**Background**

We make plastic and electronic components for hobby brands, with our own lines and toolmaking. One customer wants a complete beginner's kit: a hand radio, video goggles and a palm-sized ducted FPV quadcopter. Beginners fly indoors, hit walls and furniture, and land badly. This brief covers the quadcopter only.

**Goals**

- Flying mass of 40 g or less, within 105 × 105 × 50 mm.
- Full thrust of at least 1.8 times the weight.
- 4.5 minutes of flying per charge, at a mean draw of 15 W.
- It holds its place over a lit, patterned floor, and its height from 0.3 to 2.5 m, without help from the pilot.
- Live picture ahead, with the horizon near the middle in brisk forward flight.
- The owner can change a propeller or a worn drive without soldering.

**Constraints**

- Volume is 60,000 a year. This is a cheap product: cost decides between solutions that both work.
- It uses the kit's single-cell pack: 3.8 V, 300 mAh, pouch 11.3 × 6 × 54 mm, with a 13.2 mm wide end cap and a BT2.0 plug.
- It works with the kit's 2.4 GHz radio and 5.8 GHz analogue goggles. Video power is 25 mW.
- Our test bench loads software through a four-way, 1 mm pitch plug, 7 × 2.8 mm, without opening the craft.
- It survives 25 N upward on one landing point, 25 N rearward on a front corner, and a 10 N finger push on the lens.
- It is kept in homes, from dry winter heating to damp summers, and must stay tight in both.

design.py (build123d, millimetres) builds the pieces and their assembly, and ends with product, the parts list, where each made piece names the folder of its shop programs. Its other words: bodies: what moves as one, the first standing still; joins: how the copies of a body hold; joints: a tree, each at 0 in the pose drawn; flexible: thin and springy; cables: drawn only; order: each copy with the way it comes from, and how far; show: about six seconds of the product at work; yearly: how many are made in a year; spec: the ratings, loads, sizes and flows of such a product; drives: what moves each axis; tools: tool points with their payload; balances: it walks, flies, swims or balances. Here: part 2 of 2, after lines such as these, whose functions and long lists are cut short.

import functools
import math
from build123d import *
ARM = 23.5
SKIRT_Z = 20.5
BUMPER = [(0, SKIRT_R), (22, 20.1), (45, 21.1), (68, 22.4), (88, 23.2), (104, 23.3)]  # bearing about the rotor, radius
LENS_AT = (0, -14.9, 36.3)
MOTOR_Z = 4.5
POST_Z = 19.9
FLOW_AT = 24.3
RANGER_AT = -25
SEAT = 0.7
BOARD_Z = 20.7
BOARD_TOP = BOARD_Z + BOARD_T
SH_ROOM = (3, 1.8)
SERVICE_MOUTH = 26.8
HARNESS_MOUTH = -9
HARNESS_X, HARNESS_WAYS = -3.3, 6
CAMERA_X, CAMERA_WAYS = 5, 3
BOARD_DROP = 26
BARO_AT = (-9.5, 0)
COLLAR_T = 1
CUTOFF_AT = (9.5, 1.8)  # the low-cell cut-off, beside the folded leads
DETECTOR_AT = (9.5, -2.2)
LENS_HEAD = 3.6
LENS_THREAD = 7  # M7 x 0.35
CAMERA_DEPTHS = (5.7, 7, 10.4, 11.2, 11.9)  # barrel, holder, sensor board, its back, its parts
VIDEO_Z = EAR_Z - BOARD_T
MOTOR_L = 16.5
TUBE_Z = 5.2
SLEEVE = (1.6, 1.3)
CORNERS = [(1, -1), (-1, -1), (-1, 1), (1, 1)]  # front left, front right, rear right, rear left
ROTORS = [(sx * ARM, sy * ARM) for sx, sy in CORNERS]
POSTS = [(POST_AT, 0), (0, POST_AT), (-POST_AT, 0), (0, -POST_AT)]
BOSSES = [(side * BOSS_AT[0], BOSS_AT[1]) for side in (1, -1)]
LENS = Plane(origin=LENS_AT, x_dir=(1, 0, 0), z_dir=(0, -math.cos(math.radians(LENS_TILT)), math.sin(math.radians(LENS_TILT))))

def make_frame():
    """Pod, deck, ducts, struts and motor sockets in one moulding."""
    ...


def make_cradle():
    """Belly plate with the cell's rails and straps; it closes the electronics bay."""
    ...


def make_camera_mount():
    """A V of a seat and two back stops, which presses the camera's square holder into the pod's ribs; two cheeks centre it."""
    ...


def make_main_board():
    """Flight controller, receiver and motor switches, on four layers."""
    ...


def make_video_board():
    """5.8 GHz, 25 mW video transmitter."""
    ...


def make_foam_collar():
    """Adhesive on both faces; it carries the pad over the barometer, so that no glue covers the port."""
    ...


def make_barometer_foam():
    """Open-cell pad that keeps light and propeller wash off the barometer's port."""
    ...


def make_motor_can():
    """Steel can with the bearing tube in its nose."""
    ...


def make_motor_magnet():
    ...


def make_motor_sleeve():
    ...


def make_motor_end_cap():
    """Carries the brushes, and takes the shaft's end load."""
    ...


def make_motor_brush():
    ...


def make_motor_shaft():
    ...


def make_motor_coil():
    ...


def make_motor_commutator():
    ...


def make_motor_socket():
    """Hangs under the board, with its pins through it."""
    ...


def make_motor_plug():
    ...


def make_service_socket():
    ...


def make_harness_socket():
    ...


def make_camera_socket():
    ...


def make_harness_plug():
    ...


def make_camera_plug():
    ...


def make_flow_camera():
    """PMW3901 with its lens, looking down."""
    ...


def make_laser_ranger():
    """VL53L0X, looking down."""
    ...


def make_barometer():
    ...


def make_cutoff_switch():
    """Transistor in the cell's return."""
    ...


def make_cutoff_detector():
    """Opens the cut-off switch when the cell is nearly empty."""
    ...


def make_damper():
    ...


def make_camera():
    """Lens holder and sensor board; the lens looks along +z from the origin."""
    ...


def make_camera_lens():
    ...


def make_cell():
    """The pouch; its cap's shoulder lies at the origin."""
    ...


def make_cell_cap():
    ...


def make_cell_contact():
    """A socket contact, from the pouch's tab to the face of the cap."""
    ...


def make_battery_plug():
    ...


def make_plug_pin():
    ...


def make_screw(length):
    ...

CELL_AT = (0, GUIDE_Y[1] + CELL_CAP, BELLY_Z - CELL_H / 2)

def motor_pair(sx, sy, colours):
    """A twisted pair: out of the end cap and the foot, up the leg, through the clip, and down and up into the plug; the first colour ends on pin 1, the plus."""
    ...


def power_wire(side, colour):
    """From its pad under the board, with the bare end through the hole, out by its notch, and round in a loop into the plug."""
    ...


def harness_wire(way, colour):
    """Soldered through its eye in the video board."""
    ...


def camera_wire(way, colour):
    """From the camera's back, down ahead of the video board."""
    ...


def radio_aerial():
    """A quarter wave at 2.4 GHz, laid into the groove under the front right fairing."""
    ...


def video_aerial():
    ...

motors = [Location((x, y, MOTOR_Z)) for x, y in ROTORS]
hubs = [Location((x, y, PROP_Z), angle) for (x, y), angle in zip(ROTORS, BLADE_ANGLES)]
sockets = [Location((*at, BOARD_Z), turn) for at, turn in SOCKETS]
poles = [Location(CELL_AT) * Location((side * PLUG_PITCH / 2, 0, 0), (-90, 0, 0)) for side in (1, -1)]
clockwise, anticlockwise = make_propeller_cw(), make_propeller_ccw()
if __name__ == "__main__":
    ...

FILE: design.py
    can, magnet, sleeve, end_cap, brush = make_motor_can(), make_motor_magnet(), make_motor_sleeve(), make_motor_end_cap(), make_motor_brush()
    shaft, coil, commutator = make_motor_shaft(), make_motor_coil(), make_motor_commutator()
    socket, plug, damper, short_screw, long_screw = make_motor_socket(), make_motor_plug(), make_damper(), make_screw(4), make_screw(5)
    assembly = Compound(children=[
        Location() * make_frame(),  # Frame-1
        Location() * make_cradle(),  # Cradle-1
        *[hub * clockwise for hub in hubs[0::2]],  # Propeller CW
        *[hub * anticlockwise for hub in hubs[1::2]],  # Propeller CCW
        *[motor * can for motor in motors],  # Motor can
        *[motor * magnet for motor in motors],  # Motor magnet
        *[motor * Pos(Z=z) * sleeve for motor in motors for z in (TUBE_Z, MOTOR_L - SLEEVE[1])],  # Motor sleeve
        *[motor * end_cap for motor in motors],  # Motor end cap
        *[motor * Rot(Z=angle) * brush for motor in motors for angle in (0, 180)],  # Motor brush
        *[motor * shaft for motor in motors],  # Motor shaft
        *[motor * coil for motor in motors],  # Motor coil
        *[motor * commutator for motor in motors],  # Motor commutator
        Location((0, 0, BOARD_Z)) * make_main_board(),  # Main board-1
        *[Location((x, y, POST_Z)) * damper for x, y in POSTS],  # Damper
        *[place * socket for place in sockets],  # Motor socket
        *[place * plug for place in sockets],  # Motor plug
        Location((0, SERVICE_MOUTH, BOARD_Z), (0, 180, 0)) * make_service_socket(),  # Service socket-1
        Location((HARNESS_X, HARNESS_MOUTH, BOARD_TOP)) * make_harness_socket(),  # Harness socket-1
        Location((HARNESS_X, HARNESS_MOUTH, BOARD_TOP)) * make_harness_plug(),  # Harness plug-1
        Location((CAMERA_X, HARNESS_MOUTH, BOARD_TOP)) * make_camera_socket(),  # Camera socket-1
        Location((CAMERA_X, HARNESS_MOUTH, BOARD_TOP)) * make_camera_plug(),  # Camera plug-1
        Location((FLOW_AT, 0, BOARD_Z)) * make_flow_camera(),  # Flow camera-1
        Location((RANGER_AT, 0, BOARD_Z)) * make_laser_ranger(),  # Laser ranger-1
        Location((*BARO_AT, BOARD_TOP)) * make_barometer(),  # Barometer-1
        Location((*CUTOFF_AT, BOARD_TOP)) * make_cutoff_switch(),  # Cutoff switch-1
        Location((*DETECTOR_AT, BOARD_TOP)) * make_cutoff_detector(),  # Cutoff detector-1
        Location((*BARO_AT, BOARD_TOP)) * make_foam_collar(),  # Foam collar-1
        Location((*BARO_AT, BOARD_TOP + COLLAR_T)) * make_barometer_foam(),  # Barometer foam-1
        Location() * make_camera_mount(),  # Camera mount-1
        LENS.location * make_camera(),  # Camera-1
        LENS.location * make_camera_lens(),  # Camera lens-1
        Location((0, 0, VIDEO_Z)) * make_video_board(),  # Video board-1
        *[Location((x, y, VIDEO_Z), (180, 0, 0)) * long_screw for x, y in BOSSES],  # Mount screw
        *[Location((x, y, POST_Z - SEAT), (180, 0, 0)) * short_screw for x, y in POSTS],  # Cradle screw
        Location(CELL_AT) * make_cell(),  # Cell-1
        Location(CELL_AT) * make_cell_cap(),  # Cell cap-1
        *[pole * make_cell_contact() for pole in poles],  # Cell contact
        Location(CELL_AT) * make_battery_plug(),  # Battery plug-1
        *[pole * make_plug_pin() for pole in poles],  # Plug pin
    ])

NAMES = ("front left", "front right", "rear right", "rear left")
PROPELLERS = ("Propeller CW-1", "Propeller CCW-1", "Propeller CW-2", "Propeller CCW-2")
SPINS = (-1, 1, -1, 1)
# Motors 1 and 3 are the clockwise ones; both kinds have their plus, red or white, on pin 1 of the plug
MOTOR = "coreless brushed motor 7 x 16, 3.7 V, 19000 rpm/V, 0.8 mm shaft, from a set of two CW (red and blue leads) and two CCW (white and black)"
CAMERA = "analogue FPV camera, 1/4 inch CMOS, 5 V 0.5 W, with its 2.1 mm lens focused and locked"
CELL = "lithium polymer cell 1S 3.8 V 300 mAh 30C with BT2.0 cap"
FOUR = range(1, 5)
BELOW, ABOVE, BEHIND = [0, 0, -1], [0, 0, 1], [0, 1, 0]


def stator(k):
    return [f"Motor {part}-{k}" for part in ("can", "magnet", "end cap")] + [f"Motor {part}-{n}" for part in ("sleeve", "brush") for n in (2 * k - 1, 2 * k)]


def rotor(k):
    return [f"Motor {part}-{k}" for part in ("shaft", "coil", "commutator")]


def copies(name, count=4):
    return [f"{name}-{k + 1}" for k in range(count)]


def spin(*turns):
    return {name: 360 * way * n for name, way, n in zip(NAMES, SPINS, turns)}


product = {
    "name": "Ducted FPV quadcopter",
    "yearly": 60000,
    "pieces": {
        "Frame": {"folder": "frame", "material": "PA6", "finish": "white plastic"},  # PA12 at the maker's
        "Cradle": {"folder": "cradle", "material": "PA6", "finish": "white plastic", "flexible": True},
        "Camera mount": {"folder": "camera_mount", "material": "PA6", "finish": "white plastic", "flexible": True},  # its seat and cheeks are springs
        "Propeller CW": {"folder": "propeller_cw", "material": "PA6", "finish": "#5c564f clear plastic"},
        "Propeller CCW": {"folder": "propeller_ccw", "material": "PA6", "finish": "#5c564f clear plastic"},
        "Main board": {"folder": "main_board", "material": "FR4", "finish": "black plastic"},  # black solder mask
        "Video board": {"folder": "video_board", "material": "FR4", "finish": "black plastic"},  # black solder mask
        "Foam collar": {"folder": "foam_collar", "material": "foam", "finish": "black foam"},
        "Barometer foam": {"folder": "barometer_foam", "material": "foam", "finish": "black foam"},
        "Motor can": {"bought": MOTOR, "material": "steel", "finish": "nickel", "grams": 0.9},
        "Motor magnet": {"bought": MOTOR, "material": "neodymium", "finish": "nickel", "grams": 1},
        "Motor sleeve": {"bought": MOTOR, "material": "sintered bronze", "finish": "bronze", "grams": 0.015},
        "Motor end cap": {"bought": MOTOR, "material": "PA6", "finish": "black plastic", "grams": 0.16},
        "Motor brush": {"bought": MOTOR, "material": "phosphor bronze", "finish": "bronze", "grams": 0.002},
        "Motor shaft": {"bought": MOTOR, "material": "stainless steel 420", "finish": "steel", "grams": 0.08},
        "Motor coil": {"bought": MOTOR, "material": "copper", "finish": "copper", "grams": 0.34},
        "Motor commutator": {"bought": MOTOR, "material": "PA6", "finish": "brass", "grams": 0.04},  # silver alloy bars on a plastic hub
        "Damper": {"bought": "silicone grommet 2.6 x 5 x 2.7 for a 0.8 mm board", "material": "silicone", "finish": "#f0f0ec rubber", "grams": 0.04},
        "Motor socket": {"bought": "wafer socket 1.25 mm, 2 pins, upright, 2 A", "material": "PA6", "finish": "#d8bd82 plastic", "grams": 0.07},
        "Motor plug": {"bought": "crimp plug 1.25 mm, 2 pins, 2 A", "material": "PA6", "finish": "white plastic", "grams": 0.05},
        "Service socket": {"bought": "JST SH socket SM04B-SRSS-TB", "material": "PA6", "finish": "#ece2c0 plastic", "grams": 0.08},
        "Harness socket": {"bought": "JST SH socket SM06B-SRSS-TB", "material": "PA6", "finish": "#ece2c0 plastic", "grams": 0.1},
        "Harness plug": {"bought": "JST SH plug SHR-06V-S", "material": "PA6", "finish": "white plastic", "grams": 0.08},
        "Camera socket": {"bought": "JST SH socket SM03B-SRSS-TB", "material": "PA6", "finish": "#ece2c0 plastic", "grams": 0.06},
        "Camera plug": {"bought": "JST SH plug SHR-03V-S", "material": "PA6", "finish": "white plastic", "grams": 0.04},
        "Flow camera": {"bought": "optical flow sensor PMW3901 with lens", "finish": "#2a2a30 plastic", "grams": 0.15},
        "Laser ranger": {"bought": "time-of-flight sensor VL53L0X", "finish": "black plastic", "grams": 0.02},
        "Barometer": {"bought": "pressure sensor BMP280", "finish": "steel", "grams": 0.01},
        "Cutoff switch": {"bought": "N-channel MOSFET 20 V, 3.3 x 3.3 mm, at most 10 milliohm with 2.5 V on its gate", "finish": "black plastic", "grams": 0.03},
        "Cutoff detector": {"bought": "voltage detector 2.3 V, CMOS output, 1 microampere, SOT-23", "finish": "black plastic", "grams": 0.01},
        "Camera": {"bought": CAMERA, "finish": "black plastic", "grams": 0.8,
                   "threads": [{"male": False, "d": LENS_THREAD, "pitch": 0.35, "from": [0, 0, -CAMERA_DEPTHS[0]], "to": [0, 0, 0.6 - CAMERA_DEPTHS[2]]}]},
        "Camera lens": {"bought": CAMERA, "finish": "#15171c plastic", "grams": 0.6,
                        "threads": [{"male": True, "d": LENS_THREAD, "pitch": 0.35, "from": [0, 0, -LENS_HEAD], "to": [0, 0, -8.6]}]},
        "Mount screw": {"bought": "TAPPING 1.4x5"},
        "Cradle screw": {"bought": "TAPPING 1.4x4"},
        "Cell": {"bought": CELL, "finish": "aluminium", "grams": 7.5},
        "Cell cap": {"bought": CELL, "material": "PA6", "finish": "white plastic", "grams": 0.35},
        "Cell contact": {"bought": CELL, "material": "brass", "finish": "gold", "grams": 0.14},
        "Battery plug": {"bought": "BT2.0 plug, 9 A", "material": "PA6", "finish": "white plastic", "grams": 0.18},
        "Plug pin": {"bought": "BT2.0 plug, 9 A", "material": "brass", "finish": "gold", "grams": 0.1},
    },
    "bodies": {"body": ["Frame-1"], **{f"{name} rotor": rotor(k) + [propeller] for k, name, propeller in zip(FOUR, NAMES, PROPELLERS)}},
    "joins": [
        *[[f"Motor can-{k}", "Frame-1", "press"] for k in FOUR],  # on the crush ribs, down to the ledge, with about 40 N; frame and propellers are moisture-conditioned before assembly
        *[[propeller, f"Motor shaft-{k}", "press"] for k, propeller in zip(FOUR, PROPELLERS)],  # on the crush ribs, home on the shaft's tip, with about 35 N
        *[[part, "Main board-1", "solder"] for part in copies("Motor socket") + ["Service socket-1", "Harness socket-1", "Camera socket-1", "Flow camera-1", "Laser ranger-1", "Barometer-1", "Cutoff switch-1", "Cutoff detector-1"]],
        *[[f"Motor plug-{k}", f"Motor socket-{k}", "press"] for k in FOUR],  # all plugs hold by their spring contacts and a friction ramp, and pull off by hand
        ["Harness plug-1", "Harness socket-1", "press"],
        ["Camera plug-1", "Camera socket-1", "press"],
        ["Camera-1", "Camera mount-1", "clamp"],  # between the sprung cheeks; the mount's two screws draw its seat and the pod's ribs shut on the holder
        ["Foam collar-1", "Main board-1", "glue"],
        ["Barometer foam-1", "Foam collar-1", "glue"],
        ["Cell cap-1", "Cell-1", "glue"],  # taped on by the cell's maker
        ["Cell-1", "Cradle-1", "clamp"],  # each strap presses it into the runners with 7 N: it slides in with about 10 N, until its cap stops on the guides
        *[[f"Cell contact-{k}", "Cell-1", "solder"] for k in (1, 2)],
        *[[f"Plug pin-{k}", holder, "press"] for k in (1, 2) for holder in ("Battery plug-1", f"Cell contact-{k}")],
    ],
    "joints": [{"name": name, "type": "hinge", "on": "body", "moves": f"{name} rotor", "at": [x, y, MOTOR_Z + MOTOR_L], "axis": ABOVE} for name, (x, y) in zip(NAMES, ROTORS)],
    "drives": [{"joint": name, "by": [f"Motor can-{k}", f"Motor shaft-{k}"], "rated": 0.0005, "peak": 0.001, "speed": 240000, "brake": False} for k, name in zip(FOUR, NAMES)],
    "tools": [{"on": "Camera lens-1", "at": LENS_AT, "payload_kg": 0}],
    "balances": True,  # it flies
    # VBAT  3.8 V (4.35 full) from the cell through the BT2.0 plug, the blue (plus) and white pair, the 10 A fuse F1 and, in the return, the shunt R14 and the cut-off switch Q6, which the detector U12 on the cell's side opens under 2.3 V; 3 to 4 A in hover, 9 A at full throttle.
    #       Pulling the plug is the stop. The processor reads current (U10) and voltage (R5, R6): it holds the current to 9 A, and disarms when a rotor stalls
    # +5V   0.4 A from the boost converter U1, which holds it with VBAT down to 2.4 V, so that no burst of throttle resets the logic.
    # +3V3  0.1 A from the regulator U2 behind it: processor U3, gyro U4, receiver U5, barometer U6, laser ranger U7 and flow camera U8, all on the main board.
    # +1V8  0.01 A from U9: the flow camera's core.
    # VIDEO_5V  0.3 A through the switch Q5 and the 0.75 A resetting fuse F2: camera, display chip U11 and video board. The display warns of a low cell and the craft lands itself.
    #       Disarmed, the processor opens Q5 after two idle minutes, so that the pod stays cool, and under 3.3 V it also puts the sensors and itself to sleep
    # Motors, 2 A each from VBAT: low-side switches Q1 to Q4 with flyback diodes and gate pull-downs, sockets J2 to J5, one twisted pair each, red or white on plus. No brakes, no encoders.
    # Camera: three wires to J8 (5 V, ground, video). Video board: six-way harness from J7 (5 V, ground, video with its text, and three lines that set the channel).
    "cables": [
        *[lead for (sx, sy), way in zip(CORNERS, SPINS) for lead in motor_pair(sx, sy, ("red", "grey blue") if way < 0 else ("white", "black"))],
        power_wire(1, "white"), power_wire(-1, "blue"),
        *[harness_wire(way, colour) for way, colour in enumerate(("red", "black", "yellow", "green", "white", "blue"))],
        *[camera_wire(way, colour) for way, colour in enumerate(("red", "black", "yellow"))],
        radio_aerial(), video_aerial(),
    ],
    # The leads are soldered before their boards go in, and each motor's plug is fed through its socket ahead of it
    "order": [
        {"put": ["Frame-1"]},
        *[{"put": stator(k) + rotor(k), "from": ABOVE, "travel": 25} for k in FOUR],
        {"put": ["Camera-1", "Camera lens-1"], "path": [-LENS.z_dir * 2.5, [0, 0, -42]]},  # the frame lies on its back from here on
        {"put": ["Camera mount-1"], "from": BELOW, "travel": 36},
        {"put": ["Video board-1"], "from": BELOW, "travel": 42},
        {"put": copies("Mount screw", 2), "from": BELOW, "travel": 48},
        {"group": "board", "steps": [
            {"put": ["Main board-1"]},
            {"put": copies("Motor socket") + ["Service socket-1", "Flow camera-1", "Laser ranger-1"], "from": BELOW, "travel": 8},
            {"put": ["Harness socket-1", "Camera socket-1", "Barometer-1", "Cutoff switch-1", "Cutoff detector-1"], "from": ABOVE, "travel": 8},
            {"put": ["Foam collar-1"], "from": ABOVE, "travel": 10},
            {"put": ["Barometer foam-1"], "from": ABOVE, "travel": 12},
            {"put": copies("Damper"), "from": ABOVE, "travel": 8},  # folded and buttoned in
            {"put": ["Harness plug-1", "Camera plug-1"], "path": [[0, SH_ROOM[0] + 0.2, 0], [0, 0, 4]]}]},  # with the board held just clear of the feet
        {"put": ["@board"], "from": BELOW, "travel": BOARD_DROP},
        {"put": ["Cradle-1"], "from": BELOW, "travel": 92},
        {"put": copies("Cradle screw"), "from": BELOW, "travel": 104},
        {"put": copies("Motor plug"), "from": BELOW, "travel": 104},
        {"put": list(PROPELLERS), "from": ABOVE, "travel": 35},
        {"put": ["Cell-1", "Cell cap-1"] + copies("Cell contact", 2), "from": BEHIND, "travel": 70},
        {"put": ["Battery plug-1"] + copies("Plug pin", 2), "from": BEHIND, "travel": 80},
    ],
    "show": [
        {"move": spin(1, 1, 1, 1), "seconds": 1.2},
        {"move": spin(5, 5, 5, 5), "seconds": 1.8, "steady": True},
        {"move": spin(7, 7, 9, 9), "seconds": 1.5, "steady": True},
        {"move": spin(11, 9, 13, 11), "seconds": 1.5, "steady": True},
    ],
    "spec": {"size": [87, 94, 42], "grams": 35, "volts": 3.8, "watts": 15, "run_hours": 0.075,
             # A hard landing on one foot, a knock on a bumper, a finger on the lens
             "loads": [{"on": "Frame-1", "newtons": 25, "way": ABOVE, "at": [ARM, ARM, 0]},
                       {"on": "Frame-1", "newtons": 25, "way": BEHIND, "at": [ARM, -ARM - BUMPER[-1][1], SKIRT_Z]},
                       {"on": "Camera lens-1", "newtons": 10, "way": -LENS.z_dir, "at": LENS_AT}]},
}
